Subject: Hand gun for 600 ml sealant sausages

We sell sealants and adhesives to glaziers and façade fitters, and we need a sausage caulking gun to go with them: a trigger-operated hand gun that presses sealant out of foil packs. We expect to sell 50,000 a year at a middle price.

The packs are 47 to 49 mm in diameter and up to 330 mm long. Our throw-away nozzles have a 50 mm flange and a body 35 mm across. Fitters reload on a ladder, so the front should open by hand in two turns or fewer. The nozzle must also be able to point any way round while the grip stays put, without anything being loosened.

A full squeeze should deliver at least 10 ml. With 200 N at the end of the trigger we want at least 1,500 N on the pack. Cold adhesive and a strong hand will sometimes bring that to 3,000 N, and then nothing may break, slip or stay bent. The open handles should measure no more than 130 mm across at the trigger's end.

Some jobs need the flow to stop as soon as the hand relaxes. Others need an unbroken bead, so the user must be able to choose. A thumb push of no more than 30 N should free the drive for reloading, even with pressure left in the pack.

The empty gun should weigh no more than 1.1 kg and fit a van compartment of 600 x 250 x 80 mm with the drive pushed home. It must hang from a 10 mm ladder hook and stand rain and site dirt.

Our factory makes cast and moulded hand tools. It has no mould with a core that unscrews.

**Design reasoning**

**What one squeeze must do**

The brief sets force against feed. A 51 mm bore has an area of 2,043 mm², so 10 ml needs 4.9 mm of net travel. The 1,500 N from a 200 N squeeze needs a lever of 7.5:1 before losses, and I allow a quarter for friction and springs, which makes it 10:1.

The trigger reaches 135 mm below its pivot and drives through a rivet 12 mm above it, a ratio of 11.25:1 at its lowest. A 37.5° swing moves that rivet 7.6 mm forward. A 16 mm arm would give 200 × 135/16 = 1,690 N, or about 1,270 N after losses, which is too little. An 8 mm arm would move only 5.1 mm. After the 1.4 mm lost to pressure relief and play, that is 7.5 ml.

**A closed barrel for a soft pack**

Foil can't hold pressure alone, so an open cradle is out. At 3,000 N the pack reaches 3,000/2,043 = 1.5 MPa. A drawn 6063-T6 tube, 54 mm outside with a 1.5 mm wall, then has a hoop stress of 1.5 × 25.5/1.5 = 25.5 MPa. It is 375 mm long and leaves 340 mm between the withdrawn plunger and the front cap.

The plunger is polyethylene. Its slit lip is moulded 0.5 mm larger than the bore, so that it springs against the wall and keeps foil from slipping past. A 40 mm dished steel disc backs it.

**Gripping a smooth rod**

A toothed rod and pawl would grip surely, but would feed only whole teeth. A smooth rod uses the whole stroke, so I choose a friction drive.

The catch plate is a hardened sintered collar with a tail. The trigger's rivet pushes that tail about 20 mm below the rod, which cocks the plate until both edges of its hole bite. The biting land is 3.5 mm long, so it locks from a friction of about 3.5/(2 × 19) = 0.09. As the thrust grows, the mouth of the hole should bear too, and I estimate that this raises the need to 0.11 at 1,700 N and to 0.12 to 0.14 at 3,000 N. A spring returns plate and trigger.

The offset push also bends the rod. The plate therefore works midway between the outer ends of the rod's guides, a steel sleeve behind and an acetal bush in front, 69 mm apart. Each side then takes about half the moment, at worst 38/69 of it at the start of the stroke: 3,000 × 20.3 × 38/69 over 50.3 mm³ gives about 670 MPa, and the thrust itself adds 60 MPa. That calls for quenched and tempered 42CrMo4, which yields at about 900 MPa at 33 HRC. At 8 mm the rod also resists buckling to about 3,200 N over its longest free length of 356 mm, taken as pinned at both ends. A 7 mm rod would drop to 1,900 N.

**Stopping, holding and letting go**

A second plate holds the rod between strokes. Two lugs on the frame hold it 13 mm above the rod, a spring pushes its lower end back, and its land is 2.7 mm. It holds from a friction of 2.7/(2 × 13) = 0.10, by estimate 0.125 at worst.

This plate can ride 1.3 mm forward with the rod and back again after the stroke, which unloads the pack. For an unbroken bead, an acetal selector slides up 4 mm and puts two fingers into that room, leaving 0.4 mm. It clicks into notches in the plate's edges.

The thumb tab squares the release plate. The plate pushes the sleeve forward, and the sleeve squares the catch plate, so one push frees both.

**Aiming and reloading**

If the barrel simply turned in its thread, aiming would loosen it. Instead the rear cap turns between an acetal washer and a steel washer, pressed together by a 60 N wave washer. A hollow screw clamps the steel washer against the frame's spigot, not against the plastic, so tightening it can't jam the swivel.

Both caps are the same part. Their thread has two starts and an 8 mm lead, and parts in about one and a quarter turns. Glass-filled nylon collars carry the mating thread, because a 1.5 mm tube wall is too thin for it. The tube's flared ends hold the collars, and dimples keep them from turning.

**One frame for all the loads**

The barrel pulls forward on the rod's axis while the trigger's pivot pushes back 31 mm lower: 3,000 × 31 = 93 N·m about the pivot, most of which bends the frame around the window in which the catch plate runs. A folded sheet frame would need separate threaded bosses, lugs and spring peg. A die casting in A380 has them all in one piece, with a 7 mm web and the grip. A fin on top has an 11 mm slot for the ladder hook.

**Making 50,000 a year**

- Frame and trigger are die cast, drilled and powder coated. They need draft and, at the pivot, room for the coat.
- Caps, collars, bush, selector, acetal washer and plunger are moulded. With no unscrewing core, the caps are moulded with a plain bore and their thread is chased. The collars part at flats across their thread.
- The release plate comes from a progressive die, the catch plate from pressed powder. Both are hardened.
- Rod, crossbar and sleeve are cut from bar and zinc plated. The rivets are cold headed.
- The barrel screw is a zinc casting, finished in one holding.
- The barrel is cut from drawn tube and anodised. The backing disc and steel washer are pressed from sheet and the two springs coiled, and all four are zinc plated.
- The stainless wave washer, M8 nut and M8 lock nut are bought.

**Putting it together**

The trigger goes over the frame's pivot boss and both rivets are rolled over. Catch plate, sleeve and catch spring follow, then wave washer, acetal washer, rear cap and steel washer. The screw, with its bush inside, is tightened with threadlocker so that the swivel can't undo it. Release plate, selector and spring go on behind. The rod, with its crossbar riveted on, is fed through from the rear and takes nut, disc, plunger and lock nut. The barrel and front cap screw on last.

**Check against the brief**

- **Pack and nozzle:** met. The bore is 51 mm, which also takes the 50 mm flange, the room 340 mm and the cap's hole 36 mm.
- **Opening in two turns:** met, about one and a quarter.
- **Aiming:** the barrel turns without end. That its thread stays tight meanwhile is to be tested; if it doesn't, the rear thread needs a lock.
- **10 ml a squeeze:** 6.2 mm or 12.7 ml with relief and 7.1 mm or 14.6 ml without, less what the parts give under load. That isn't worked out yet, and must stay below 1.3 mm to leave 10 ml with relief.
- **1,500 N from 200 N:** met by calculation, 2,250 N before losses and about 1,690 N with a quarter lost. To be measured.
- **3,000 N without damage:** missed. I estimate 300 MPa in the lower front corner of the frame's window, against a yield of 160 MPa and a strength of 320 MPa. It should not break, but it yields locally and its life at that load is limited. The rims of the trigger's holes yield slightly too. The release plate comes close to yield at the 2,500 N or so left after the rod steps back, and a dead load of 3,000 N would bend it locally. A well oiled rod can slip. At its longest free length the rod has only about 7% in hand against buckling, taken as pinned at both ends and without the catch plate's bending, so the two must be worked out together and tested too. At that corner 300/160 = 1.9 times the section modulus would only bring the frame down to yield, so it needs 2.5 times, for about 120 MPa, and a trial at 3,000 N. The trigger's rivets, whose bending loads the rims, and the release plate must be thicker, which eats into the 110 g left. Both plates also need shorter lands, to be worked out and tried on an oiled rod, though these mark it more, stiffen the thumb push and spread the plates' holes harder, so the release plate's thickness must be set for its new land.
- **Handles within 130 mm:** met, about 114 mm.
- **Choice of flow:** the selector gives both settings. That 1.3 mm of relief stops the flow isn't shown: the give of pack and gun must be measured against it. How cleanly the flow stops is to be tested.
- **Thumb push within 30 N:** missed with pressure left in the pack. I estimate 17 N with the pack unloaded, but more than 30 N with several hundred newtons left on the rod. A longer tab would help, and I have kept it short. The release must be reworked until 30 N frees the rod at the highest load met in reloading, which has to be measured first. A longer tab alone won't do it near 2,500 N, and it crowds the hand.
- **Mass:** about 990 g by estimate, to be weighed.
- **Compartment and hook:** met, 511 x 212 x 69 mm, with an 11 mm slot.
- **Rain and dirt:** most parts are coated, plated or plastic. The wave washer is stainless, as bare spring steel would rust in the swivel. The rivets are only blackened and must be plated. The plates' edges still mark the rod's zinc, so it needs a harder coating. To be tested.
- **Price:** not costed, so a middle price isn't shown. Parts, labour and tooling have to be worked out.

One more thing stays open: with the front cap off, the crossbar can be driven onto the selector, as I have fitted no stop collar. The rod needs a stop that ends its travel first.

**Open points**

The model that follows is still without these changes:

- **For 3,000 N, the thumb push, the rod's stop and rust:** they hold up its release.

design.py (build123d, millimetres) builds the pieces and their assembly, and ends with product, the parts list, where each made piece names the folder of its shop programs. Its other words: bodies: what moves as one, the first standing still; joins: how the copies of a body hold; joints: a tree, each at 0 in the pose drawn; after: joints that move first; holds_by: the pair that keeps a setting, or hand, or load; flexible: thin and springy; stops: copies that meet at the end of a range; followers: pushed along until they touch; springs: their two ends; order: each copy with the way it comes from, and how far; show: about six seconds of the product at work; stands: false if it is held, hung or bolted down; set: formed after fitting; comes_out: pulls right out; limbs: a latch, tab or flap that bends as part of its piece; yearly: how many are made in a year; spec: the ratings, loads, sizes and flows of such a product; turn: leaves its place by turning; lead: screwed in along its way.

FILE: design.py
"""Sausage caulking gun for 600 ml foil packs, with a friction drive and a swivelling barrel.
The throw-away nozzle, whose flange goes under the front cap, is not fitted."""
from functools import cache
from math import asin, atan2, cos, degrees, hypot, radians, sin, sqrt, tan

from build123d import *


# Places on the gun are (x, z): x forward from the face of the frame's flange, z up from the rod.
# A third number is the radius of that corner.
AXIS_H = 171.8
DRAFT, PLAY = 2, 0.1

# Rod, of bright bar that comes quenched and tempered to 33 HRC, and its T-handle
ROD_D, ROD_L, GUIDE_HOLE = 8, 476, 8.3
ROD_PITCH = 1.25  # M8 tip
BAR_D, BAR_L, BAR_X = 9, 64, -121
TENON_D, BAR_SINK, TENON_HEAD = 5, 7, 6  # a tenon, riveted into the crossbar's rear countersink
ROD_END = ROD_L - BAR_D / 2  # from the middle of the crossbar

# Trigger: its pivot on the gun; the rest from that pivot, with z through both rivets
PIVOT, RIVET_ARM, REST, SWING = (-36, -31), 12, 27, 37.5
CHEEK_R, TRIGGER_HALF, TRIGGER_DRAFT, FINGER_R, TRIGGER_EDGE, SLOT_END = 9, 9.75, 1, 5.5, 1.2, -12
TRIGGER_BACK = [(-CHEEK_R, RIVET_ARM), (-9, 4), (-6.5, -6.5), (-1, -19.5), (3, -39), (4.5, -62), (2.5, -86), (0.5, -104), (2.5, -121), (10.5, -139.5)]
TRIGGER_TOP = [(CHEEK_R, RIVET_ARM), (9, 4), (13.5, -9.5), (21, -22.5), (32.5, -35)]
TRIGGER_FACE = [TRIGGER_TOP[-1], (26.5, -39), (21.5, -43.5), (19.5, -51), (19, -69.5), (16, -90.5), (11, -109.5), (11.5, -122), (20.5, -135)]
GAP_HALF, GAP_FLARE, TRIGGER_WALL, STOP_RIB_Z, STOP_RIB_T = 4.75, 1.3, 3.5, -102, 3  # channel, with room for the powder coat and wider toward the tip, and the rib that meets the grip
RIVET_HOLE, RIVET_D, RIVET_BORE, RIVET_ROLL, RIVET_ROLL_H, GRIP = 6, 5.9, 4, 8.6, 1.1, 2 * TRIGGER_HALF
RIVET_HEAD, RIVET_HEAD_H, RIVET_SOLID = 9, 1.8, GRIP - 1.5  # far head and solid length
DRIVE = (PIVOT[0] - RIVET_ARM * sin(radians(REST)), PIVOT[1] + RIVET_ARM * cos(radians(REST)))
STROKE = RIVET_ARM * (sin(radians(REST)) + sin(radians(SWING - REST)))

# Catch plate: from its rear face, with x along its tail. It rests cocked on the drive rivet, both edges of its hole on the rod.
CATCH_T, CATCH_D, TAIL_W, TAIL_L = 9, 21, 7, 22.5
CATCH_SIDE = [(0, CATCH_D / 2), (7, CATCH_D / 2, 4), (8, TAIL_W / 2, 3.5), (TAIL_L, TAIL_W / 2, 1.5)]
CATCH_HOLE, CATCH_LAND, CATCH_RELIEF, LAND_Z = 8.2, 3.5, 8.7, 5
CATCH_SEAT, SEAT_Z = 12, CATCH_T - 1
CATCH_COCK = degrees(atan2(CATCH_HOLE, CATCH_LAND) - asin(ROD_D / hypot(CATCH_HOLE, CATCH_LAND)))
CATCH_X = DRIVE[0] + (RIVET_D / 2 + LAND_Z + DRIVE[1] * sin(radians(CATCH_COCK))) / cos(radians(CATCH_COCK))  # the middle of the land
CATCH = Pos(CATCH_X, 0, 0) * Rot(0, 90 - CATCH_COCK, 0) * Pos(0, 0, -LAND_Z)

# Release plate: its hole on the gun; the rest from that hole, with y up and z to the rear
PLATE_X, PLATE_T, PLATE_TOP, PLATE_HALF, TRACK_HALF = -67.5, 3.5, 20, 13.5, 12
PLATE_HOLE, PLATE_LAND = 8.2, 2.7  # countersunk from behind, down to the land that bites
FORK_HALF, FORK_Y = 2.9, 8.7  # slot for the fin's tail
BEND_Y, BEND_R, BEND, TAB_L, TAB_HALF = -38.2, 7, 38, 12.5, 10
PIP_Y, PIP_D, PIP_H = -32, 4.4, 1.5
COCK = degrees(atan2(PLATE_HOLE, PLATE_LAND) - asin(ROD_D / hypot(PLATE_HOLE, PLATE_LAND)))  # both edges of the land bite
RELEASE = 6.5  # degrees that the thumb swings it
PLATE = Plane((PLATE_X, 0, (PLATE_T - PLATE_LAND) / 2 * sin(radians(COCK))), x_dir=(0, -1, 0), z_dir=(-cos(radians(COCK)), 0, sin(radians(COCK))))
LUG_Y, LUG_D, LUG_HALF = 13, 5.5, 6.5
LUG, HINGE, SPRING_SEAT = (PLATE.from_local_coords((0, y, z)) for y, z in ((LUG_Y, (PLATE_T + LUG_D) / 2), (LUG_Y, 0), (PIP_Y, -PLATE_T / 2)))

# Sleeve: it slides in the rear boss, so that the release plate squares the catch plate too and the rod comes free of both
SLEEVE_HOLE, SLEEVE_D, SLEEVE_EDGE, SLEEVE_GAP = 11, 10.92, 0.3, 0.2
SLEEVE_X = PLATE.from_local_coords((0, SLEEVE_D / 2 - SLEEVE_EDGE, -PLATE_T / 2)).X + SLEEVE_GAP
SLEEVE_L = round((CATCH * Pos(SLEEVE_EDGE - SLEEVE_D / 2, 0, 0)).position.X - SLEEVE_X, 1)

# Selector, in the axes of the release plate
SKIN, SELECTOR_Y0, SELECTOR_Y1, SLANT_Y, RAMP_Y, RAMP_H = 1.5, -25, 19.5, 14, -10, 1.7
RIBS, RIB_PITCH, RIB_W, RIB_H, RIB_Y = 11, 3, 2.4, 0.6, -17.5
LIP_Y0, LIP_Y1, LIP_IN, FINGER_IN = -22, -13, 9, 3  # lips and fingers in front of the plate
SELECTOR_TRAVEL, NUB_Y, NUB_R, NOTCH = 4, 16.5, 1.2, 0.8  # two clicks: pressure kept, pressure relieved
NOTCH_R, NOTCH_RAMP, ARM_Y, ARM_SLIT = PLATE_T / 2, 35, 4, 1.2  # the notches' root and flanks; slits in the back free the arms down to their root
INSIDE, FRONT_Z, BACK_Z = TRACK_HALF + PLAY, -PLATE_T / 2 - PLAY, PLATE_T / 2 + PLAY
SHOULDER_Y = SELECTOR_Y0 - SELECTOR_TRAVEL
BACK_TOP = LUG_Y - sqrt((LUG_D / 2) ** 2 - (LUG_D / 2 - PLAY - SKIN) ** 2)  # the selector's back ends under the lugs

# Frame
BACK_X, WALL_X, WINDOW_X, OPEN_X, NOSE_X = -57.5, -54, -18.5, DRIVE[0] - RIVET_D / 2, -58
FIN_HALF, WEB_HALF, HEAD_HALF, GRIP_HALF, WALL_HALF, PAD_HALF = 2.25, 3.5, 7, 9.5, 10, 11.5
HEAD_TOP, WINDOW_TOP, WINDOW_FLOOR, CROWN, ROOT, EDGE = 19.5, 16, -23.5, 2, 1.5, 0.8
FLANGE_D, FLANGE_T, BOSS_D, REAR_BOSS_D, REAR_BOSS_X, STAY_W, STAY_L = 46, 3.5, 25, 16, -45.5, 7.5, 8
PIVOT_BOSS_D, PIVOT_BOSS_HALF = 11, 4  # locates the trigger between its cheeks
SLOT_AT, SLOT_L, SLOT_W = (-37, 29.5), 18.5, 11
CAST_HOLES, CAST_HOLE_D = [(-22.5, 26.5), (-56.5, -57)], 6
LEDGE_Z, LEDGE_T, LEDGE_FRONT, PEG_D, PEG_L = -18, 2.5, -51, 4.6, 3
LEDGE_X = HINGE.X + (HINGE.Z - LEDGE_Z) * tan(radians(RELEASE - COCK)) + SKIN - FRONT_Z
STRAP = [(-56.5, -30, 4), (-56.5, -43.5, 14), (-78.5, -64.5, 3.8), (-62.5, -71, 10), (-72, -153, 45), (-64.5, -175, 3.8),
         (-55.5, -166, 3.8), (-61, -159, 2), (-44, -48, 12), (-44, -30, 4)]  # keeps its full width down to the butt
HOLLOW = [(WALL_X, 10, 2), (WALL_X, -40, 7), (-47.5, -45.5, 1.5), (-56, -50, 10), (-71.5, -63, 2), (-57.5, -67.5, 11),
          (-66.5, -151, 35), (-61, -165, 3), (-50, -173, 2), (10, -60, 2), (10, 10, 2)]
WEB = [(-55, -2, 2), (-55, -50, 2), (-64.5, -162, 1.5), (-59.5, -162.5, 1.5), (-41.5, -48, 12), (-18, -33.5, 6), (-1, -21.5, 2), (-1, -2, 2),
       (WINDOW_X + 0.5, -2, 2), (WINDOW_X + 0.5, WINDOW_FLOOR, 3.5), (OPEN_X, WINDOW_FLOOR, 3), (OPEN_X, -2, 2)]
HEAD = [(BACK_X, 0, 1.5), (BACK_X, WINDOW_TOP - 1, 0.5), (NOSE_X, WINDOW_TOP, 1.2), (NOSE_X, HEAD_TOP + 3, 1.2), (-6, HEAD_TOP + 3, 1.2), (-1, HEAD_TOP, 1.2),
        (-1, 0, 1.5), (WINDOW_X, 0, 1.5), (WINDOW_X, WINDOW_TOP, 4), (WALL_X, WINDOW_TOP, 9), (WALL_X, 0, 1.5)]
FIN = [(-71.5, 11, 1), (-72, 14.5, 1), (-43.5, 40, 2), (-26.5, 40, 2), (-1, 21.5, 1), (-1, 17.5, 1), (-40, 17.5, 1), (-44.5, 14, 4), (-44.5, 4, 1), (-56, 4, 1),
       (-56, 7, 1), (-62, 10, 8)]
FINGER_GAP = 0.4  # all the free travel that the release plate has while the selector's fingers are behind the nose
FINGER_Z = PLATE.to_local_coords(Vector(NOSE_X, 0, HEAD_TOP)).Z + FINGER_GAP
RELIEF = BACK_X - NOSE_X + FINGER_GAP + 0.4  # its free travel when they are below the nose

# Barrel, thread collars and caps
BARREL_D, BARREL_WALL, BARREL_L = 54, 1.5, 375
FLARE, FLARE_L, DIMPLE_Z, DIMPLE_R, DIMPLE_H, DIMPLE_HOLE = 1.2, 1.7, 12, 4, 1, 5.6  # the tube is flared and dimpled into its collars
COLLAR_BORE, COLLAR_L, COLLAR_NOSE = 54.1, 19, 7
CAP_THREAD, ROOT_D, CAP_PITCH, STARTS, FLANK, CREST_W = 61, 58.2, 4, 2, 15, 1.45  # trapezoidal quick thread
THREAD_PLAY, GROOVE_W, GROOVE_Z = 0.7, 1.8, 10.5  # the cap's thread is chased, for want of a core that unscrews
LEAD, CAP_MINOR, CAP_MAJOR = STARTS * CAP_PITCH, ROOT_D + THREAD_PLAY, CAP_THREAD + THREAD_PLAY
CAP_D, CAP_L, CAP_CHAMFER, CAP_MOUTH_D, CAP_MOUTH_L, CAP_CORNER = 69, 26, 2, 62, 4, 3.5
CAP_END, CAP_HOLE = 4.5, 36
FLUTES, FLUTE_ANGLE, FLUTE_DEEP, FLUTE_L, FLUTE_END_R = 6, 32, 1.2, 22, 24
REAR_CAP_TURN, FRONT_CAP_TURN = -8, 30

# Swivel: the screw clamps the steel washer on the frame's spigot, and a wave washer presses the yellow washer and the rear cap against it
YELLOW_T, YELLOW_WALL, END_FLOAT = 1.5, 1.6, 0.3
WAVE_D, WAVE_HOLE, WAVE_T, WAVE_H = 35, 25.3, 0.4, 1.2  # 60 N at this height
WASHER_D, WASHER_HOLE, WASHER_T = 50, 21, 2.5
SCREW_THREAD, SCREW_PITCH, SCREW_L, SCREW_THREAD_L = 20, 1.5, 27, 21  # M20 x 1.5
SCREW_AF, SCREW_HEAD, SCREW_LIP, SCREW_MOUTH, SPRING_ROOM, BUSH_L = 27, 4.5, 9.5, 9.5, 11.5, 8  # the catch plate runs midway between the rod's two guides
GATE_FLAT = 0.5  # along the bush, so that the stub of its gate stays clear of the screw's bore
WAVE_X, CAP_X = END_FLOAT - WAVE_H, END_FLOAT + YELLOW_T
BARREL_X = CAP_X + CAP_END
SCREW_X = BARREL_X + WASHER_T
BUSH_X = SCREW_X + SCREW_HEAD - SCREW_LIP - BUSH_L
FRONT_X = BARREL_X + BARREL_L

# Springs: outer diameter, wire, fitted length
CATCH_SPRING = (10.9, 1.1, BUSH_X - (CATCH * Pos(0, 0, SEAT_Z)).position.X - 0.15)
RELEASE_SPRING = (6.5, 0.6, BACK_X - SPRING_SEAT.X - 0.2)

# Plunger, backing disc and nuts
NUT_AF, NUT_H, LOCK_NUT_H, ROD_PROUD = 13, 6.8, 9.2, 2
DISC_D, DISC_T, DISC_HOLE, DISH_R0, DISH_R1, DISH_H, DISH_BEND = 40, 2.5, 8.2, 10, 17, 7, 5
PLUNGER_T, PLUNGER_H, HEEL_D, HEEL_Z, LIP_EDGE, LIP_PRESS, SLITS, SLIT_W = 1.6, 19, 50, 11.5, 0.8, 0.5, 6, 1
PLUNGER_D = BARREL_D - 2 * BARREL_WALL + LIP_PRESS  # as moulded: the bore springs the lip in
ROD_THREAD_L = ROD_PROUD + LOCK_NUT_H + PLUNGER_T + DISC_T + NUT_H  # the plain nut is run to the end of the thread
PLUNGER_X = BAR_X + ROD_END - ROD_PROUD - LOCK_NUT_H - PLUNGER_T
DISC_X = PLUNGER_X - DISC_T
FORWARD = FRONT_X - PLUNGER_X - PLUNGER_H
BACKWARD = SCREW_X + SCREW_HEAD - (DISC_X - NUT_H)

UP = (Align.CENTER, Align.CENTER, Align.MIN)


def outline(corners):
    """A flat face through (u, v) or (u, v, radius) corners."""
    with BuildSketch() as sketch:
        with BuildLine():
            FilletPolyline([c[:2] for c in corners], radius=[c[2] if len(c) > 2 else 0 for c in corners], close=True)
        make_face()
    return sketch.face() if sketch.face().normal_at().Z > 0 else -sketch.face()


def oblong(u0, u1, v0, v1, radius=0):
    return outline([(u0, v0, radius), (u1, v0, radius), (u1, v1, radius), (u0, v1, radius)])


def disc(u, v, d):
    return Pos(u, v) * Face(Wire.make_circle(d / 2))


def mirrored(corners):
    return [(-u, *rest) for u, *rest in corners[::-1]]


def turned(corners):
    """A round body about z, from (r, z) or (r, z, radius) corners."""
    with BuildPart() as body:
        revolve(Plane.XZ * outline(corners), Axis.Z)
    return body.part


def slab(face, half, edge=EDGE):
    """A side outline that stands out to both sides of the parting, with draft and rounded edges."""
    with BuildPart() as body:
        extrude(Plane.XZ * face, half, taper=DRAFT)
        fillet(body.faces().sort_by(Axis.Y)[0].edges(), edge)
        mirror(about=Plane.XZ)
    return body.part


def recess(face, floor=0, rim=0):
    """What the die takes from both sides: right through, or down to a floor with a round root and a broken rim."""
    with BuildPart() as body:
        extrude(Plane.XZ.offset(floor) * face, PAD_HALF, taper=-DRAFT)
        if floor:
            fillet(body.faces().sort_by(Axis.Y)[-1].edges(), ROOT)
            extrude(Plane.XZ.offset(rim - EDGE) * face, EDGE + 0.6, taper=-40)
        mirror(about=Plane.XZ)
    return body.part


def on_rod(x=0, turn=0, back=False):
    """The place of a round piece on the rod's axis, with its z forward or back."""
    return Pos(x, 0, 0) * Rot(turn, 0, 0) * Rot(0, -90 if back else 90, 0)


def frame_head():
    """Top bar round the window, fin for a ladder hook, lugs, bosses, and the flange with its stays and spigot."""
    with BuildSketch() as slot:
        with Locations(SLOT_AT):
            SlotOverall(SLOT_L, SLOT_W)
    with BuildPart() as head:
        add(slab(outline(HEAD), HEAD_HALF))
        add(recess(oblong(NOSE_X - 5, 5, HEAD_TOP, HEAD_TOP + 10, 2), FIN_HALF, HEAD_HALF), mode=Mode.SUBTRACT)
        add(slab(outline(FIN), FIN_HALF, 0.6))
        add(recess(slot.face()), mode=Mode.SUBTRACT)
        add(slab(disc(LUG.X, LUG.Z, LUG_D), LUG_HALF))
        add(slab(oblong(BACK_X - 0.3, WALL_X + 0.4, -11, 6, 1.3), PAD_HALF))
        add(on_rod() * turned([(0, BACK_X + 1), (REAR_BOSS_D / 2, BACK_X + 1), (REAR_BOSS_D / 2, REAR_BOSS_X - 0.7, EDGE), (0, REAR_BOSS_X)]))
        add(on_rod() * turned([(0, WINDOW_X - 1.4), (BOSS_D / 2, WINDOW_X - 0.3, EDGE), (BOSS_D / 2, -FLANGE_T - 1.2, ROOT),
                               (FLANGE_D / 2, -FLANGE_T, EDGE), (FLANGE_D / 2, 0), (WAVE_D / 2 + 0.5, 0), (WAVE_D / 2 + 0.4, WAVE_X, 0.3),
                               (BOSS_D / 2, WAVE_X, 0.15), (BOSS_D / 2 - 0.2, BARREL_X), (0, BARREL_X)]))
        add(slab(oblong(-STAY_L, WAVE_X - 0.1, -STAY_W / 2, STAY_W / 2, 2.5), FLANGE_D / 2 + 0.5))
    return head.part


@cache
def frame_blank():
    """The frame as the two halves of the die form it."""
    strap = outline(STRAP)
    side = Face(strap.outer_wire().offset_2d(-CROWN))
    peg = turned([(0, -1), (PEG_D / 2, -1), (PEG_D / 2, PEG_L - 0.3, EDGE), (0, PEG_L)])
    with BuildPart() as frame:
        # crowned back strap and rear wall, hollowed down to the web
        loft([Plane.XZ.offset(-GRIP_HALF) * side, Plane.XZ * strap, Plane.XZ.offset(GRIP_HALF) * side])
        fillet(frame.faces().filter_by(Plane.XZ).edges(), ROOT)
        add(slab(oblong(BACK_X, WALL_X + 4, -43, 4, 1.5), WALL_HALF))
        add(recess(outline(HOLLOW), WEB_HALF, GRIP_HALF), mode=Mode.SUBTRACT)
        add(slab(outline(WEB), WEB_HALF, 1))
        add(slab(disc(*PIVOT, PIVOT_BOSS_D), PIVOT_BOSS_HALF, 0.3))
        add(frame_head())
        # ledge that stops the release plate, and peg for its spring
        add(slab(oblong(LEDGE_X, LEDGE_FRONT, LEDGE_Z - LEDGE_T / 2, LEDGE_Z + LEDGE_T / 2, 1.1), PAD_HALF, 0.5))
        add(Pos(0, 0, SPRING_SEAT.Z) * on_rod(BACK_X, back=True) * peg)
        add([recess(disc(x, z, CAST_HOLE_D)) for x, z in CAST_HOLES], mode=Mode.SUBTRACT)
    return frame.part


def front_cores():
    """Cored from the front: a pocket that thins the block above the boss, and room for the screw's plain shank"""
    with BuildPart() as cores:
        extrude(Plane.YZ.offset(1) * oblong(-4, 4, BOSS_D / 2 + 0.5, WINDOW_TOP + 1, 1.8), -14, taper=3)
        add(on_rod() * turned([(0, -0.8), (SCREW_THREAD / 2 - 1, -0.8), (SCREW_THREAD / 2 + 0.2, 0.4), (SCREW_THREAD / 2 + 0.5, BARREL_X + 1), (0, BARREL_X + 1)]))
    return cores.part


def make_frame():
    with BuildPart() as frame:
        add(frame_blank())
        add(front_cores(), mode=Mode.SUBTRACT)
        with Locations(on_rod()):
            Hole(SCREW_THREAD / 2, 3 - WINDOW_X)
        with Locations(on_rod(BACK_X, back=True)):
            Hole(SLEEVE_HOLE / 2, CATCH_X - BACK_X)
        with Locations(Plane.XZ), Locations(PIVOT):
            Hole(RIVET_HOLE / 2, HEAD_HALF)
    return frame.part


def trigger_side():
    with BuildSketch() as side:
        with BuildLine():
            Spline(TRIGGER_BACK)
            Line(TRIGGER_BACK[-1], TRIGGER_FACE[-1])
            Spline(TRIGGER_FACE)
            Spline(TRIGGER_TOP)
            ThreePointArc(TRIGGER_TOP[0], (0, RIVET_ARM + CHEEK_R), TRIGGER_BACK[0])
        make_face()
    return side.face()


def lever(side, half, drafts, radius=0, flare=0):
    """A side outline between flanks with draft to the front and to the rear; radius rounds it where the fingers lie, and its other edges less."""
    reach = 40
    half -= reach * tan(radians(flare))
    front, rear = (half - reach * tan(radians(draft)) for draft in drafts)
    flanks = Plane.XY.offset(reach) * outline([(reach, front), (0, half), (-reach, rear), (-reach, -rear), (0, -half), (reach, -front)])
    with BuildPart() as solid:
        extrude(Plane.XZ * side, GRIP, both=True)
        extrude(flanks, -200, taper=-flare, mode=Mode.INTERSECT)
        if radius:
            ends = {TRIGGER_FACE[0], TRIGGER_FACE[-1]}
            fillet(solid.edges().filter_by(lambda e: {(round(v.X, 1), round(v.Z, 1)) for v in e.vertices()} == ends), radius)
            normals = lambda e: [f.normal_at(e @ 0.5) for f in solid.faces() if e in f.edges()]
            fillet(solid.edges().filter_by(lambda e: Vector.get_angle(*normals(e)) > 30), TRIGGER_EDGE)
    return solid.part


@cache
def trigger_outside():
    return lever(trigger_side(), TRIGGER_HALF, (TRIGGER_DRAFT, TRIGGER_DRAFT), FINGER_R)


@cache
def trigger_blank():
    """A channel, open right through between the cheeks for the frame's web and the catch plate's tail."""
    toe, rib = TRIGGER_FACE[-1][1] + 2, STOP_RIB_T / 2
    with BuildPart() as channel:
        add(lever(outline([(-15, 30), (-15, SLOT_END - 4), (25, SLOT_END), (25, 30)]), GAP_HALF, (DRAFT, -DRAFT), flare=GAP_FLARE))
        fillet(channel.faces().sort_by(Axis.Z)[0].edges().sort_by(SortBy.LENGTH)[-2:], FINGER_R - 3)
        add(lever(trigger_side(), GAP_HALF, (DRAFT, -DRAFT), FINGER_R - 3, GAP_FLARE))
        for wall in ([(-5, STOP_RIB_Z + rib - 0.5), (20, STOP_RIB_Z + rib + 0.5), (20, STOP_RIB_Z - rib - 0.5), (-5, STOP_RIB_Z - rib + 0.5)],
                     [(-5, toe - 2), (30, toe + 2), (30, toe - 20), (-5, toe - 20)]):
            extrude(Plane.XZ * outline(wall), TRIGGER_HALF, both=True, mode=Mode.SUBTRACT)
            fillet(channel.edges(Select.NEW), EDGE)
    with BuildPart() as trigger:
        add(trigger_outside())
        with Locations((-TRIGGER_WALL, 0, 0)):
            add(channel.part, mode=Mode.SUBTRACT)
    return trigger.part


def make_trigger():
    with BuildPart() as trigger:
        add(trigger_blank())
        with Locations(Plane.XZ), Locations((0, 0), (0, RIVET_ARM)):
            Hole(RIVET_HOLE / 2)
    return trigger.part

def rivet_section(tail):
    """From the underside of the head, with the given hollow tail."""
    return [(0, -RIVET_HEAD_H), (RIVET_HEAD / 2 - 1.2, -RIVET_HEAD_H, 2), (RIVET_HEAD / 2, -0.8, 0.5), (RIVET_HEAD / 2, 0), (RIVET_D / 2, 0, 0.25),
            *tail, (RIVET_BORE / 2, RIVET_SOLID), (0, RIVET_SOLID - 1)]


def make_rivet():
    top = GRIP + RIVET_ROLL_H
    return turned(rivet_section([(RIVET_D / 2, GRIP), (RIVET_ROLL / 2, GRIP), (RIVET_ROLL / 2, top, 0.9), (RIVET_BORE / 2, top, 1.2)]))

def catch_face():
    """A collar with square shoulders, and its tail along x."""
    with BuildSketch() as face:
        Circle(CATCH_D / 2)
        split(bisect_by=Plane.ZY)
        add(outline(CATCH_SIDE + [(x, -y, *r) for x, y, *r in CATCH_SIDE[::-1]]))
        Circle(CATCH_HOLE / 2, mode=Mode.SUBTRACT)
    return face.face()


def catch_seat(top):
    """The recess for the catch spring, and the relief ahead of the land."""
    r, land = CATCH_RELIEF / 2, LAND_Z + CATCH_LAND / 2
    return turned([(0, land), (r, land), (r + 0.15, SEAT_Z), (CATCH_SEAT / 2, SEAT_Z, 0.5), (CATCH_SEAT / 2, top), (0, top)])


def catch_relief(bottom):
    """The relief behind the land."""
    r, land = CATCH_RELIEF / 2, LAND_Z - CATCH_LAND / 2
    return turned([(0, bottom), (r, bottom), (r, land), (0, land)])


def make_catch_plate():
    with BuildPart() as plate:
        extrude(catch_face(), CATCH_T)
        add([catch_seat(CATCH_T), catch_relief(0)], mode=Mode.SUBTRACT)
    return plate.part


def make_sleeve():
    with BuildPart() as sleeve:
        Cylinder(SLEEVE_D / 2, SLEEVE_L, align=UP)
        chamfer(sleeve.edges().filter_by(GeomType.CIRCLE), SLEEVE_EDGE)
        Hole(GUIDE_HOLE / 2)
    return sleeve.part


def make_spring(d, wire, length):
    with BuildPart() as spring:
        Cylinder(d / 2, length, align=UP)
        Hole(d / 2 - wire)
    return spring.part


# One edge of the release plate from the top down: fork, notches and shoulder for the selector, thumb tab
PLATE_FORK = [(FORK_HALF, FORK_Y, 2.5), (FORK_HALF, PLATE_TOP, 1.5), (TRACK_HALF, PLATE_TOP, 1.5)]
NOTCH_APEX = NOTCH + NOTCH_R / cos(radians(NOTCH_RAMP)) - NOTCH_R
NOTCH_HALF = NOTCH_APEX / tan(radians(NOTCH_RAMP))
PLATE_TRACK = [*[corner for y in (NUB_Y, NUB_Y - SELECTOR_TRAVEL)
                 for corner in ((TRACK_HALF, y + NOTCH_HALF), (TRACK_HALF - NOTCH_APEX, y, NOTCH_R), (TRACK_HALF, y - NOTCH_HALF))],
               (TRACK_HALF, SHOULDER_Y, 0.4), (PLATE_HALF, SHOULDER_Y, 0.8)]
PLATE_TAB = [(PLATE_HALF, 0), (TAB_HALF, -TAB_L, 3)]


def make_release_plate():
    edge = PLATE_FORK + PLATE_TRACK + [(PLATE_HALF, BEND_Y)]
    bend_axis = Axis((0, BEND_Y, PLATE_T / 2 + BEND_R), (-1, 0, 0))
    with BuildPart() as plate:
        extrude(outline(edge + mirrored(edge)), PLATE_T / 2, both=True)
        revolve(plate.faces().sort_by(Axis.Y)[0], bend_axis, BEND)
        extrude((Pos(0, BEND_Y) * outline(PLATE_TAB + mirrored(PLATE_TAB))).rotate(bend_axis, BEND), PLATE_T / 2, both=True)
        with Locations((0, 0, PLATE_T / 2)):
            CounterSinkHole(PLATE_HOLE / 2, PLATE_HOLE / 2 + PLATE_T - PLATE_LAND, counter_sink_angle=90)
        # half-sheared pip for the spring
        with Locations((0, PIP_Y, -PLATE_T / 2 - PIP_H)):
            Cylinder(PIP_D / 2, PIP_H, align=UP)
        with Locations((0, PIP_Y, PLATE_T / 2 - PIP_H)):
            Cylinder(PIP_D / 2, PIP_H, align=UP, mode=Mode.SUBTRACT)
    return plate.part


def selector_windows():
    """Open from behind: over each lip, and between and along the springy arms that carry nubs and fingers."""
    wide, front = INSIDE + 0.05, Plane.XY.offset(FRONT_Z)
    arm = [(wide - ARM_SLIT, BACK_TOP + 0.1), (wide - ARM_SLIT, ARM_Y, 0.5), (wide, ARM_Y, 0.5), (wide, SELECTOR_Y1 + 1)]
    with BuildPart() as windows:
        for window in (oblong(LIP_IN, wide, LIP_Y0, LIP_Y1), oblong(-wide, -LIP_IN, LIP_Y0, LIP_Y1), outline(arm + mirrored(arm))):
            extrude(front * window, 8, taper=-DRAFT)
    return windows.part


def make_selector():
    out, rear, lip, front = INSIDE + SKIN, BACK_Z + SKIN, FRONT_Z - SKIN, Plane.XY.offset(FRONT_Z)
    rib = [(out, -RIB_W / 2), (out + RIB_H, 0.3 - RIB_W / 2), (out + RIB_H, RIB_W / 2 - 0.3), (out, RIB_W / 2)]
    edge = [(out, SELECTOR_Y0), *[(x, RIB_Y + k * RIB_PITCH + y) for k in range(RIBS) for x, y in rib], (out, SELECTOR_Y1)]
    side = [(SELECTOR_Y0 - 1, lip), (SLANT_Y - 1, lip), (SLANT_Y, FINGER_Z, 1), (SELECTOR_Y1 + 1, FINGER_Z), (SELECTOR_Y1 + 1, FRONT_Z - 0.5),
            (SLANT_Y, rear, 2), (RAMP_Y, rear, 20), (SELECTOR_Y0 - 1, rear + RAMP_H)]
    slot = ROD_D / 2 + 0.5
    with BuildPart() as selector:
        extrude(front * outline(edge + mirrored(edge)), 8, both=True, taper=1)
        extrude(Plane.YZ * outline(side), 2 * out, both=True, mode=Mode.INTERSECT)
        # channel for the plate, and slot for the rod
        extrude(Plane.XY.offset(BACK_Z) * oblong(-INSIDE, INSIDE, SELECTOR_Y0 - 1, SELECTOR_Y1 + 1), -12, taper=-0.6, mode=Mode.SUBTRACT)
        extrude(Plane.XY.offset(BACK_Z) * oblong(-slot, slot, -slot, SELECTOR_Y1, slot - PLAY), 5, taper=-1, mode=Mode.SUBTRACT)
        add(selector_windows(), mode=Mode.SUBTRACT)
        # lip, finger that fills the room behind the frame's nose, and detent nub
        extrude(front * oblong(LIP_IN, out - 0.3, LIP_Y0, LIP_Y1), -SKIN, taper=1)
        extrude(front * oblong(FINGER_IN, out - 0.3, SELECTOR_Y1 - SKIN - 0.3, SELECTOR_Y1), FINGER_Z - FRONT_Z, taper=1)
        extrude(front * (disc(TRACK_HALF - NOTCH + NUB_R, NUB_Y, 2 * NUB_R) & oblong(0, out - 0.3, 0, PLATE_TOP)), SKIN)
        split(bisect_by=Plane.YZ)
        mirror(about=Plane.YZ)
    return selector.part


SINK_Z, TENON_R = BAR_D / 2 - (BAR_SINK - TENON_D) / 2, (TENON_D - PLAY) / 2
ROD_HEAD = [(TENON_HEAD / 2, -SINK_Z - (TENON_HEAD - TENON_D) / 2), (TENON_R, PLAY / 2 - SINK_Z)]
ROD_SHOULDER = [(TENON_R, SINK_Z - PLAY / 2), (ROD_D / 2, SINK_Z + (ROD_D - TENON_D) / 2)]
ROD_TIP = [(ROD_D / 2, ROD_END - 1), (ROD_D / 2 - 1, ROD_END)]
BAR_END = [(BAR_D / 2 - 0.5, BAR_L / 2), (BAR_D / 2, BAR_L / 2 - 0.5)]


def make_rod(head=ROD_HEAD):
    return turned([(0, head[0][1]), *head, *ROD_SHOULDER, *ROD_TIP, (0, ROD_END)])


def make_crossbar():
    with BuildPart() as bar:
        add(turned([(0, 0), (0, BAR_L / 2), *BAR_END, (BAR_D / 2, 0)]))
        mirror(about=Plane.XY)
        with Locations(Plane.YZ.offset(BAR_D / 2), Plane.ZY.offset(BAR_D / 2)):
            CounterSinkHole(TENON_D / 2, BAR_SINK / 2, counter_sink_angle=90)
    return bar.part


def swaged(r):
    """A cylinder as long as the barrel, flared at each end, with two dimples there that face the holes of the collar."""
    with BuildPart() as body:
        add(turned([(0, 0), (r + FLARE, 0), (r, FLARE_L), (r, BARREL_L - FLARE_L), (r + FLARE, BARREL_L), (0, BARREL_L)]))
        for z, turn in ((DIMPLE_Z, REAR_CAP_TURN), (BARREL_L - DIMPLE_Z, FRONT_CAP_TURN)):
            with Locations((0, 0, z)), PolarLocations(r + DIMPLE_H - DIMPLE_R, 2, turn):
                Sphere(DIMPLE_R, rotation=(0, 0, 180))
    return body.part


def make_barrel():
    with BuildPart() as barrel:
        add(swaged(BARREL_D / 2))
        add(swaged(BARREL_D / 2 - BARREL_WALL), mode=Mode.SUBTRACT)
    return barrel.part


def quick_thread(tip, foot, width, z):
    """Both starts, turn by turn from z upward: a trapezium from its tip, of that radius and width, to the radius of its foot."""
    half = width / 2 + (tip - foot) * tan(radians(FLANK))
    with BuildPart() as turn:
        sweep(Plane.XZ * outline([(foot, -half), (tip, -width / 2), (tip, width / 2), (foot, half)]), Helix(LEAD, LEAD, tip), is_frenet=True)
    return [Pos(0, 0, z + k * LEAD) * Rot(0, 0, start * 360 / STARTS) * turn.part for k in (0, 1) for start in range(STARTS)]


def collar_bore():
    """A cone for the flare, and a slight taper that leads the tube in."""
    r = COLLAR_BORE / 2
    return turned([(0, 0), (BARREL_D / 2 + FLARE, 0), (r, FLARE_L * (1 - (r - BARREL_D / 2) / FLARE)), (r + 0.15, COLLAR_L), (0, COLLAR_L)])


def make_collar():
    """From the end of the tube. Its thread bears on the outer flank of the cap's, and is flatted on both sides, where the mould parts."""
    crest, root = CAP_THREAD / 2, ROOT_D / 2
    slack = (GROOVE_W - CREST_W + THREAD_PLAY * tan(radians(FLANK))) / 2 - 0.02
    flats = [(crest + 1, 1.2 - root), (crest + 1, root - 1.2), (0, root - PLAY)]
    with BuildPart() as collar:
        Cylinder(root, COLLAR_L, align=UP)
        add(quick_thread(crest, root - 0.2, CREST_W, GROOVE_Z - CAP_END + slack))
        add(turned([(0, 0), (root - 0.5, 0), (root + PLAY, 0.6), (root + PLAY, COLLAR_NOSE), (crest + 0.3, COLLAR_NOSE + 2), (crest + 0.3, COLLAR_L - 2),
                    (root - 0.3, COLLAR_L), (0, COLLAR_L)]), mode=Mode.INTERSECT)
        extrude(outline(flats + [(-x, -y) for x, y in flats]), COLLAR_L, mode=Mode.INTERSECT)
        add(collar_bore(), mode=Mode.SUBTRACT)
        with Locations(Plane.YZ), Locations((0, DIMPLE_Z)):
            Hole(DIMPLE_HOLE / 2)
    return collar.part


CAP_PARTING = CAP_L - CAP_CHAMFER


def cap_blank():
    """The cap as moulded, from its closed end."""
    r, floor, lean = CAP_D / 2, CAP_D / 2 - FLUTE_DEEP, tan(radians(1))
    wide = CAP_D * tan(radians(FLUTE_ANGLE / 2))
    with BuildPart() as flute:
        # a flute runs down the side and round onto the closed end
        extrude(Plane.XY.offset(-1) * outline([(0, 0), (CAP_D, -wide), (CAP_D, wide)]), CAP_L, taper=1)
        add(turned([(FLUTE_END_R - 1, -1), (FLUTE_END_R, 1), (floor - CAP_CORNER + 0.7, 1, 1), (floor - (FLUTE_L - CAP_CORNER) * lean, CAP_CORNER + 0.5, 1.5),
                    (floor, FLUTE_L), (r + 1, FLUTE_L + 0.6), (r + 1, -1)]), mode=Mode.INTERSECT)
    with BuildPart() as cap:
        add(turned([(CAP_HOLE / 2 + PLAY, 0), (r - CAP_CORNER, 0, 1), (r - (CAP_PARTING - CAP_CORNER) * lean, CAP_CORNER, 1.5), (r, CAP_PARTING),
                    (r - CAP_CHAMFER, CAP_L), (CAP_MOUTH_D / 2 + PLAY, CAP_L), (CAP_MOUTH_D / 2, CAP_L - CAP_MOUTH_L + 1.5),
                    (CAP_MINOR / 2 + 0.16, CAP_L - CAP_MOUTH_L), (CAP_MINOR / 2, CAP_END, 0.7), (CAP_HOLE / 2, CAP_END)]))
        with PolarLocations(0, FLUTES, start_angle=180 / FLUTES):
            add(flute.part, mode=Mode.SUBTRACT)
    return cap.part


def make_cap():
    with BuildPart() as cap:
        add(cap_blank())
        add(quick_thread(CAP_MAJOR / 2, CAP_MINOR / 2 - 0.2, GROOVE_W, GROOVE_Z), mode=Mode.SUBTRACT)
    return cap.part


def make_yellow_washer():
    """From its flat face: a spigot for the cap to turn on, and a hub on the frame's spigot"""
    top, spigot, bore, lean = YELLOW_T + CAP_END - 2 * END_FLOAT, CAP_HOLE / 2 - 0.15, BOSS_D / 2 + 0.05, 0.1
    return turned([(bore + lean, 0), (FLANGE_D / 2, 0), (FLANGE_D / 2 - 0.05, YELLOW_T), (spigot, YELLOW_T), (spigot - lean, top),
                   (spigot - YELLOW_WALL + lean, top), (spigot - YELLOW_WALL, YELLOW_T, 0.5), (bore + YELLOW_WALL, YELLOW_T, 0.5),
                   (bore + YELLOW_WALL - lean, top), (bore, top)])


def make_wave_washer():
    """Three waves, at their working height."""
    rise = (WAVE_H - WAVE_T) / 2
    edges = [Edge.make_spline([(d / 2 * cos(radians(a)), d / 2 * sin(radians(a)), rise * (1 + cos(radians(3 * a)))) for a in range(0, 360, 10)], periodic=True)
             for d in (WAVE_HOLE, WAVE_D)]
    with BuildPart() as washer:
        extrude(Face.make_surface_from_curves(*edges), WAVE_T, dir=(0, 0, 1))
    return washer.part


def make_steel_washer():
    with BuildPart() as washer:
        Cylinder(WASHER_D / 2, WASHER_T, align=UP)
        Hole(WASHER_HOLE / 2)
    return washer.part


SCREW_SHANK = [(SCREW_THREAD / 2 - 1, -SCREW_L), (SCREW_THREAD / 2, 1 - SCREW_L), (SCREW_THREAD / 2, 0, 0.4), (SCREW_THREAD / 2 + 1, 0)]
SCREW_BORE = [(SPRING_ROOM / 2, -SCREW_L), (SPRING_ROOM / 2, SCREW_HEAD - SCREW_LIP)]


def make_barrel_screw(shank=SCREW_SHANK, bore=SCREW_BORE):
    """From the face that bears on the washer; hollow for the catch spring, with a lip for the bush."""
    lip = [(SCREW_MOUTH / 2, SCREW_HEAD - SCREW_LIP), (SCREW_MOUTH / 2 + SCREW_LIP * tan(radians(DRAFT)), SCREW_HEAD)]
    with BuildPart() as screw:
        with BuildSketch() as hexagon:
            RegularPolygon(SCREW_AF / 2, 6, major_radius=False, rotation=30)
            fillet(hexagon.vertices(), 1.5)
        extrude(amount=SCREW_HEAD, taper=DRAFT)
        chamfer(screw.faces().sort_by(Axis.Z)[-1].edges(), 0.5)
        add(turned([(0, shank[0][1]), *shank, (shank[-1][0], 1), (0, 1)]))
        add(turned([(0, bore[0][1]), *bore, *lip, (0, SCREW_HEAD)]), mode=Mode.SUBTRACT)
    return screw.part


def make_bush():
    """Slips into the barrel screw, where the catch spring keeps it against the lip."""
    r = SPRING_ROOM / 2 - 0.075
    with BuildPart() as bush:
        add(turned([(GUIDE_HOLE / 2, 0), (r, 0), (r, BUSH_L - 1), (r - 0.4, BUSH_L), (GUIDE_HOLE / 2, BUSH_L)]))
        split(bisect_by=Plane.YZ.offset(r - GATE_FLAT), keep=Keep.BOTTOM)
    return bush.part


def dish(offset, r0, r1, z=0):
    """The line of the backing disc's rear face from r0 to r1, offset forward."""
    slide = offset * tan(atan2(DISH_H, DISH_R1 - DISH_R0) / 2)
    return [(r0, z + offset), (DISH_R0 - slide, z + offset, DISH_BEND + DISC_T - offset),
            (DISH_R1 - slide, z + DISH_H + offset, DISH_BEND + offset), (r1, z + DISH_H + offset)]


def make_backing_disc():
    return turned(dish(0, DISC_HOLE / 2, DISC_D / 2) + dish(DISC_T, DISC_HOLE / 2, DISC_D / 2)[::-1])


PLUNGER_OUTSIDE = [*dish(DISC_T, DISC_HOLE / 2, 0, -DISC_T)[:-1], (DISC_D / 2 + 0.5, DISH_H, 2.5), (HEEL_D / 2, HEEL_Z, 2.5), (PLUNGER_D / 2, PLUNGER_H)]


def make_plunger():
    """A dish that lies in the backing disc, a cone that the pressure spreads, and a slit lip that springs against the bore and peels the foil off it."""
    r, t = PLUNGER_D / 2, PLUNGER_T
    front = dish(DISC_T + t, DISC_HOLE / 2 + 0.05, DISC_D / 2 - 0.2, -DISC_T)
    with BuildPart() as slit:
        extrude(Plane.XY.offset(HEEL_Z + 2) * oblong(r - 4, r + 1, -SLIT_W / 2, SLIT_W / 2), PLUNGER_H, taper=-1)
    with BuildPart() as plunger:
        add(turned([*PLUNGER_OUTSIDE, (r - LIP_EDGE, PLUNGER_H), (HEEL_D / 2 - t + 0.2, HEEL_Z + 0.8, 1), (*front[-1], 1), *front[-2::-1]]))
        with PolarLocations(0, SLITS, start_angle=180 / SLITS):
            add(slit.part, mode=Mode.SUBTRACT)
    return plunger.part


def make_nut(locking=False):
    """ISO 4032 M8, or ISO 7040 M8 with its nylon insert."""
    flat = NUT_AF / 2
    top = [(flat - 0.4, NUT_H + 0.3), (flat - 0.4, LOCK_NUT_H, 0.9)] if locking else [(flat, NUT_H)]
    with BuildPart() as nut:
        with BuildSketch():
            RegularPolygon(flat, 6, major_radius=False)
        extrude(amount=LOCK_NUT_H)
        add(turned([(ROD_D / 2, 0), (flat, 0), (flat + 1.1, 0.9), (flat + 1.1, NUT_H - 0.9), *top, (ROD_D / 2, top[-1][1])]), mode=Mode.INTERSECT)
    return nut.part


if __name__ == "__main__":
    gun = Pos(0, 0, AXIS_H)
    rivet, collar, cap = make_rivet(), make_collar(), make_cap()
    assembly = Compound(children=[
        gun * make_frame(),  # Frame-1
        gun * Pos(PIVOT[0], 0, PIVOT[1]) * Rot(0, -REST, 0) * make_trigger(),  # Trigger-1
        *[gun * Pos(x, TRIGGER_HALF, z) * Rot(90, 0, 0) * rivet for x, z in (PIVOT, DRIVE)],  # Rivet
        gun * on_rod(SLEEVE_X) * make_sleeve(),  # Sleeve-1
        gun * CATCH * make_catch_plate(),  # Catch plate-1
        gun * on_rod(BUSH_X, back=True) * make_spring(*CATCH_SPRING),  # Catch spring-1
        gun * PLATE.location * make_release_plate(),  # Release plate-1
        gun * PLATE.location * make_selector(),  # Selector-1
        gun * Pos(0, 0, SPRING_SEAT.Z) * on_rod(BACK_X, back=True) * make_spring(*RELEASE_SPRING),  # Release spring-1
        gun * on_rod(BAR_X) * make_rod(),  # Rod-1
        gun * Pos(BAR_X, 0, 0) * make_crossbar(),  # Crossbar-1
        gun * on_rod(WAVE_X) * make_wave_washer(),  # Wave washer-1
        gun * on_rod(END_FLOAT) * make_yellow_washer(),  # Yellow washer-1
        gun * on_rod(CAP_X, REAR_CAP_TURN) * cap,  # Cap-1
        gun * on_rod(FRONT_X + CAP_END, FRONT_CAP_TURN, back=True) * cap,  # Cap-2
        gun * on_rod(BARREL_X) * make_steel_washer(),  # Steel washer-1
        gun * on_rod(SCREW_X) * make_barrel_screw(),  # Barrel screw-1
        gun * on_rod(BUSH_X) * make_bush(),  # Bush-1
        gun * on_rod(BARREL_X) * make_barrel(),  # Barrel-1
        gun * on_rod(BARREL_X, REAR_CAP_TURN) * collar,  # Collar-1
        gun * on_rod(FRONT_X, FRONT_CAP_TURN, back=True) * collar,  # Collar-2
        gun * on_rod(DISC_X) * make_backing_disc(),  # Backing disc-1
        gun * on_rod(PLUNGER_X) * make_plunger(),  # Plunger-1
        gun * on_rod(DISC_X - NUT_H) * make_nut(),  # Nut-1
        gun * on_rod(PLUNGER_X + PLUNGER_T) * make_nut(locking=True),  # Lock nut-1
    ])


def at(x, z=0):
    return [x, 0, AXIS_H + z]

def thread(male, d, pitch, z0, z1):
    return [{"male": male, "d": d, "pitch": pitch, "from": [0, 0, z0], "to": [0, 0, z1]}]


AHEAD, BEHIND, UNSCREW = [1, 0, 0], [-1, 0, 0], 360 * (CAP_L - CAP_END) / LEAD
ARMS = {"right arm": 1, "left arm": -1}
FEED = STROKE - FINGER_GAP - PLAY  # what the rod keeps of each stroke
product = {
    "name": "Sausage caulking gun, 600 ml",
    "yearly": 50000,

    "pieces": {
        "Frame": {"folder": "frame", "material": "aluminium A380", "finish": "black paint",
                  "threads": [{"male": False, "d": SCREW_THREAD, "pitch": SCREW_PITCH, "from": [0, 0, 0], "to": [WINDOW_X, 0, 0]}]},
        "Trigger": {"folder": "trigger", "material": "aluminium A380", "finish": "black paint"},
        "Rivet": {"folder": "rivet", "material": "bolt steel 23MnB4", "finish": "blackened steel", "set": True},
        "Sleeve": {"folder": "sleeve", "material": "free-cutting steel 11SMnPb30", "finish": "zinc steel"},
        "Catch plate": {"folder": "catch_plate", "material": "sintered steel", "finish": "bronze"},
        "Catch spring": {"folder": "catch_spring", "material": "spring steel", "finish": "zinc steel"},
        "Release plate": {"folder": "release_plate", "material": "steel C45", "finish": "zinc steel"},
        "Selector": {"folder": "selector", "material": "acetal (POM)", "finish": "black plastic"},
        "Release spring": {"folder": "release_spring", "material": "spring steel", "finish": "zinc steel"},
        "Rod": {"folder": "rod", "material": "alloy steel 42CrMo4", "finish": "zinc steel", "set": True,
                "threads": thread(True, ROD_D, ROD_PITCH, ROD_END, ROD_END - ROD_THREAD_L)},
        "Crossbar": {"folder": "crossbar", "material": "steel C45", "finish": "zinc steel"},
        "Yellow washer": {"folder": "yellow_washer", "material": "acetal (POM)", "finish": "#e8a812 plastic"},
        "Cap": {"folder": "cap", "material": "PA6-GF30", "finish": "black plastic"},
        "Wave washer": {"bought": "wave spring washer 25 x 35 x 0.4, stainless, for 25 mm shaft, 60 N", "material": "stainless steel 1.4310", "finish": "bright steel", "grams": 1.4, "flexible": True},
        "Steel washer": {"folder": "steel_washer", "material": "structural steel S355", "finish": "zinc steel"},
        "Barrel screw": {"folder": "barrel_screw", "material": "zinc", "finish": "zinc",
                         "threads": thread(True, SCREW_THREAD, SCREW_PITCH, -SCREW_L, SCREW_THREAD_L - SCREW_L)},
        "Bush": {"folder": "bush", "material": "acetal (POM)", "finish": "white plastic"},
        "Barrel": {"folder": "barrel", "material": "aluminium 6063-T6", "finish": "aluminium", "set": True},
        "Collar": {"folder": "collar", "material": "PA6-GF30", "finish": "black plastic"},
        "Backing disc": {"folder": "backing_disc", "material": "structural steel S355", "finish": "zinc steel"},
        "Plunger": {"folder": "plunger", "material": "HDPE", "finish": "blue plastic", "flexible": True},  # its lip is sprung into the bore
        "Nut": {"bought": "ISO4032 M8"},
        "Lock nut": {"bought": "ISO7040 M8"},
    },
    "bodies": {
        "frame": ["Frame-1"],
        "trigger": ["Trigger-1", "Rivet-1", "Rivet-2"],
        "catch": ["Catch plate-1"],
        "sleeve": ["Sleeve-1"],
        "rod": ["Rod-1", "Crossbar-1", "Backing disc-1", "Plunger-1", "Nut-1", "Lock nut-1"],
        "release": ["Release plate-1"],
        "selector": ["Selector-1"],
        "rear cap": ["Cap-1"],
        "barrel": ["Barrel-1", "Collar-1", "Collar-2"],
        "front cap": ["Cap-2"],
    },
    "joins": [["Rivet-1", "Trigger-1", "stake"], ["Rivet-2", "Trigger-1", "stake"], ["Rod-1", "Crossbar-1", "stake"],
              ["Barrel screw-1", "Frame-1", "glue"],  # threadlocker, so that the swivel can't undo the screw
              ["Barrel-1", "Collar-1", "stake"], ["Barrel-1", "Collar-2", "stake"]],  # flared and dimpled
    "joints": [
        {"name": "squeeze", "type": "hinge", "on": "frame", "moves": "trigger", "at": at(*PIVOT), "axis": [0, 1, 0], "range": [0, SWING]},
        {"name": "catch", "type": "turn-slide", "on": "frame", "moves": "catch", "at": at(CATCH_X, DRIVE[1]), "axis": AHEAD, "about": [0, 1, 0],
         "range": {"slide": [0, STROKE], "turn": [0, 2 * CATCH_COCK]}},
        {"name": "unlatch", "type": "slide", "on": "frame", "moves": "sleeve", "at": at(SLEEVE_X), "axis": AHEAD, "range": [0, RELIEF]},
        # the cocked catch plate carries the rod forward by friction, and slips back along it while the release plate holds it
        {"name": "feed", "type": "slide", "on": "frame", "moves": "rod", "at": at(CATCH_X), "axis": AHEAD, "range": [BACKWARD, FORWARD],
         "holds_by": ["Release plate-1", "Rod-1"]},
        # the thumb swings the release plate in either setting; only its ride with the rod, which relieves the pack, needs the selector down
        {"name": "release", "type": "turn-slide", "on": "frame", "moves": "release", "at": at(HINGE.X, HINGE.Z), "axis": AHEAD, "about": [0, -1, 0],
         "range": {"slide": [0, RELIEF], "turn": [0, RELEASE]}, "after": {"select": SELECTOR_TRAVEL}},
        {"name": "select", "type": "slide", "on": "release", "moves": "selector", "at": at(PLATE_X), "axis": list(-PLATE.y_dir), "range": [0, SELECTOR_TRAVEL],
         "holds_by": ["Selector-1", "Release plate-1"]},
        {"name": "swivel", "type": "hinge", "on": "frame", "moves": "rear cap", "at": at(CAP_X), "axis": AHEAD, "holds_by": ["Cap-1", "Steel washer-1"]},
        {"name": "detach", "type": "screw", "on": "rear cap", "moves": "barrel", "at": at(BARREL_X), "axis": AHEAD, "pitch": LEAD,
         "range": [0, UNSCREW], "comes_out": True},
        {"name": "open", "type": "screw", "on": "barrel", "moves": "front cap", "at": at(FRONT_X), "axis": AHEAD, "pitch": LEAD,
         "range": [0, UNSCREW], "comes_out": True},
    ],
    # the selector's two arms spring apart while their nubs pass from notch to notch
    "limbs": [{"name": name, "of": "Selector-1", "box": [[min(0, side * 16), BACK_TOP + PLAY, -10], [max(0, side * 16), PLATE_TOP, 5]], "axis": list(-side * PLATE.z_dir),
               "at": list(PLATE.from_local_coords((side * (INSIDE + SKIN / 2), ARM_Y, 0)) + (0, 0, AXIS_H)), "range": [0, 4]} for name, side in ARMS.items()],
    "followers": [*[{"joint": name, "between": [name, "Release plate-1"], "toward": -1} for name in ARMS],
                  {"joint": "unlatch", "between": ["Sleeve-1", "Release plate-1"], "toward": -1},
                  {"joint": "catch.slide", "between": ["Catch plate-1", "Rivet-2"], "toward": -1},
                  {"joint": "catch.turn", "between": ["Catch plate-1", "Sleeve-1"], "toward": -1}],
    "stops": [{"joint": "squeeze", "at": 0, "between": ["Rivet-2", "Frame-1"]}, {"joint": "squeeze", "at": SWING, "between": ["Trigger-1", "Frame-1"]},
              {"joint": "feed", "at": BACKWARD, "between": ["Nut-1", "Barrel screw-1"]}, {"joint": "feed", "at": FORWARD, "between": ["Plunger-1", "Cap-2"]},
              {"joint": "release.turn", "at": 0, "between": ["Release plate-1", "Rod-1"]}, {"joint": "release.turn", "at": RELEASE, "between": ["Selector-1", "Frame-1"]},
              {"joint": "release.slide", "at": 0, "between": ["Release plate-1", "Frame-1"]}, {"joint": "release.slide", "at": RELIEF, "between": ["right arm", "Frame-1"]},
              {"joint": "select", "at": 0, "between": ["Selector-1", "Frame-1"]}, {"joint": "select", "at": SELECTOR_TRAVEL, "between": ["Selector-1", "Release plate-1"]}],
    "springs": [{"copy": "Catch spring-1", "from": ["catch", at(BUSH_X - CATCH_SPRING[2])], "to": ["frame", at(BUSH_X)]},
                {"copy": "Release spring-1", "from": ["frame", at(BACK_X, SPRING_SEAT.Z)], "to": ["release", at(BACK_X - RELEASE_SPRING[2], SPRING_SEAT.Z)]}],
    "order": [
        {"put": ["Frame-1"]},
        {"put": ["Trigger-1"], "from": [cos(radians(REST)), 0, -sin(radians(REST))], "travel": 80},
        {"put": ["Rivet-1", "Rivet-2"], "from": [0, 1, 0], "travel": 45},
        {"put": ["Catch plate-1"], "path": [[8.5, 0, 0], [0, -40, 0]]},
        {"put": ["Sleeve-1"], "from": BEHIND, "travel": 45},
        {"put": ["Catch spring-1"], "from": AHEAD, "travel": 45},
        {"put": ["Wave washer-1"], "from": AHEAD, "travel": 15},
        {"put": ["Yellow washer-1"], "from": AHEAD, "travel": 15},
        {"put": ["Cap-1"], "from": AHEAD, "travel": 15},
        {"put": ["Steel washer-1"], "from": AHEAD, "travel": 30},
        {"group": "screw", "steps": [{"put": ["Barrel screw-1"]}, {"put": ["Bush-1"], "from": BEHIND, "travel": 35}]},
        {"put": ["@screw"], "from": AHEAD, "travel": 50},
        {"group": "release", "steps": [{"put": ["Release plate-1"]}, {"put": ["Selector-1"], "from": list(PLATE.y_dir), "travel": 50}]},
        {"put": ["Release spring-1"], "from": BEHIND, "travel": 30},
        {"put": ["@release"], "path": [list(-10.5 * PLATE.y_dir), [-30, 0, 0]]},
        {"group": "rod", "steps": [{"put": ["Rod-1"]}, {"put": ["Crossbar-1"], "from": BEHIND, "travel": 15}]},
        {"put": ["@rod"], "from": BEHIND, "travel": ROD_L},
        *[{"put": [copy], "from": AHEAD, "travel": 30} for copy in ("Nut-1", "Backing disc-1", "Plunger-1", "Lock nut-1")],
        {"group": "barrel", "steps": [{"put": ["Collar-1"]}, {"put": ["Barrel-1"], "from": AHEAD, "travel": 25}, {"put": ["Collar-2"], "from": AHEAD, "travel": 25}]},
        {"put": ["@barrel"], "from": AHEAD, "travel": BARREL_L, "lead": LEAD, "at": at(BARREL_X)},
        {"put": ["Cap-2"], "from": AHEAD, "travel": 30, "lead": LEAD, "at": at(FRONT_X)},
    ],
    "show": [{"move": {"release.turn": RELEASE}, "seconds": 0.3}, {"move": {"feed": -120}, "seconds": 1.2}, {"move": {"release.turn": 0}, "seconds": 0.3},
             *[step for k in (1, 2, 3, 4) for step in ({"move": {"squeeze": SWING, "feed": k * FEED - 120}, "seconds": 0.6}, {"move": {"squeeze": 0}, "seconds": 0.4})],
             {"move": {"select": SELECTOR_TRAVEL}, "seconds": 0.4}, {"move": {"swivel": 90}, "seconds": 0.7}],
    "stands": False,
    "spec": {
        "size": [511, 69, 212],
        "work": [{"drive": "squeeze", "by": "hand", "out": "catch.slide", "travel": round(FEED, 1), "newtons": 1700}],  # the rod goes with the catch plate
        "loads": [{"joint": "squeeze", "newtons": 270}, {"in": "Barrel-1", "bar": 15}],
    },
}
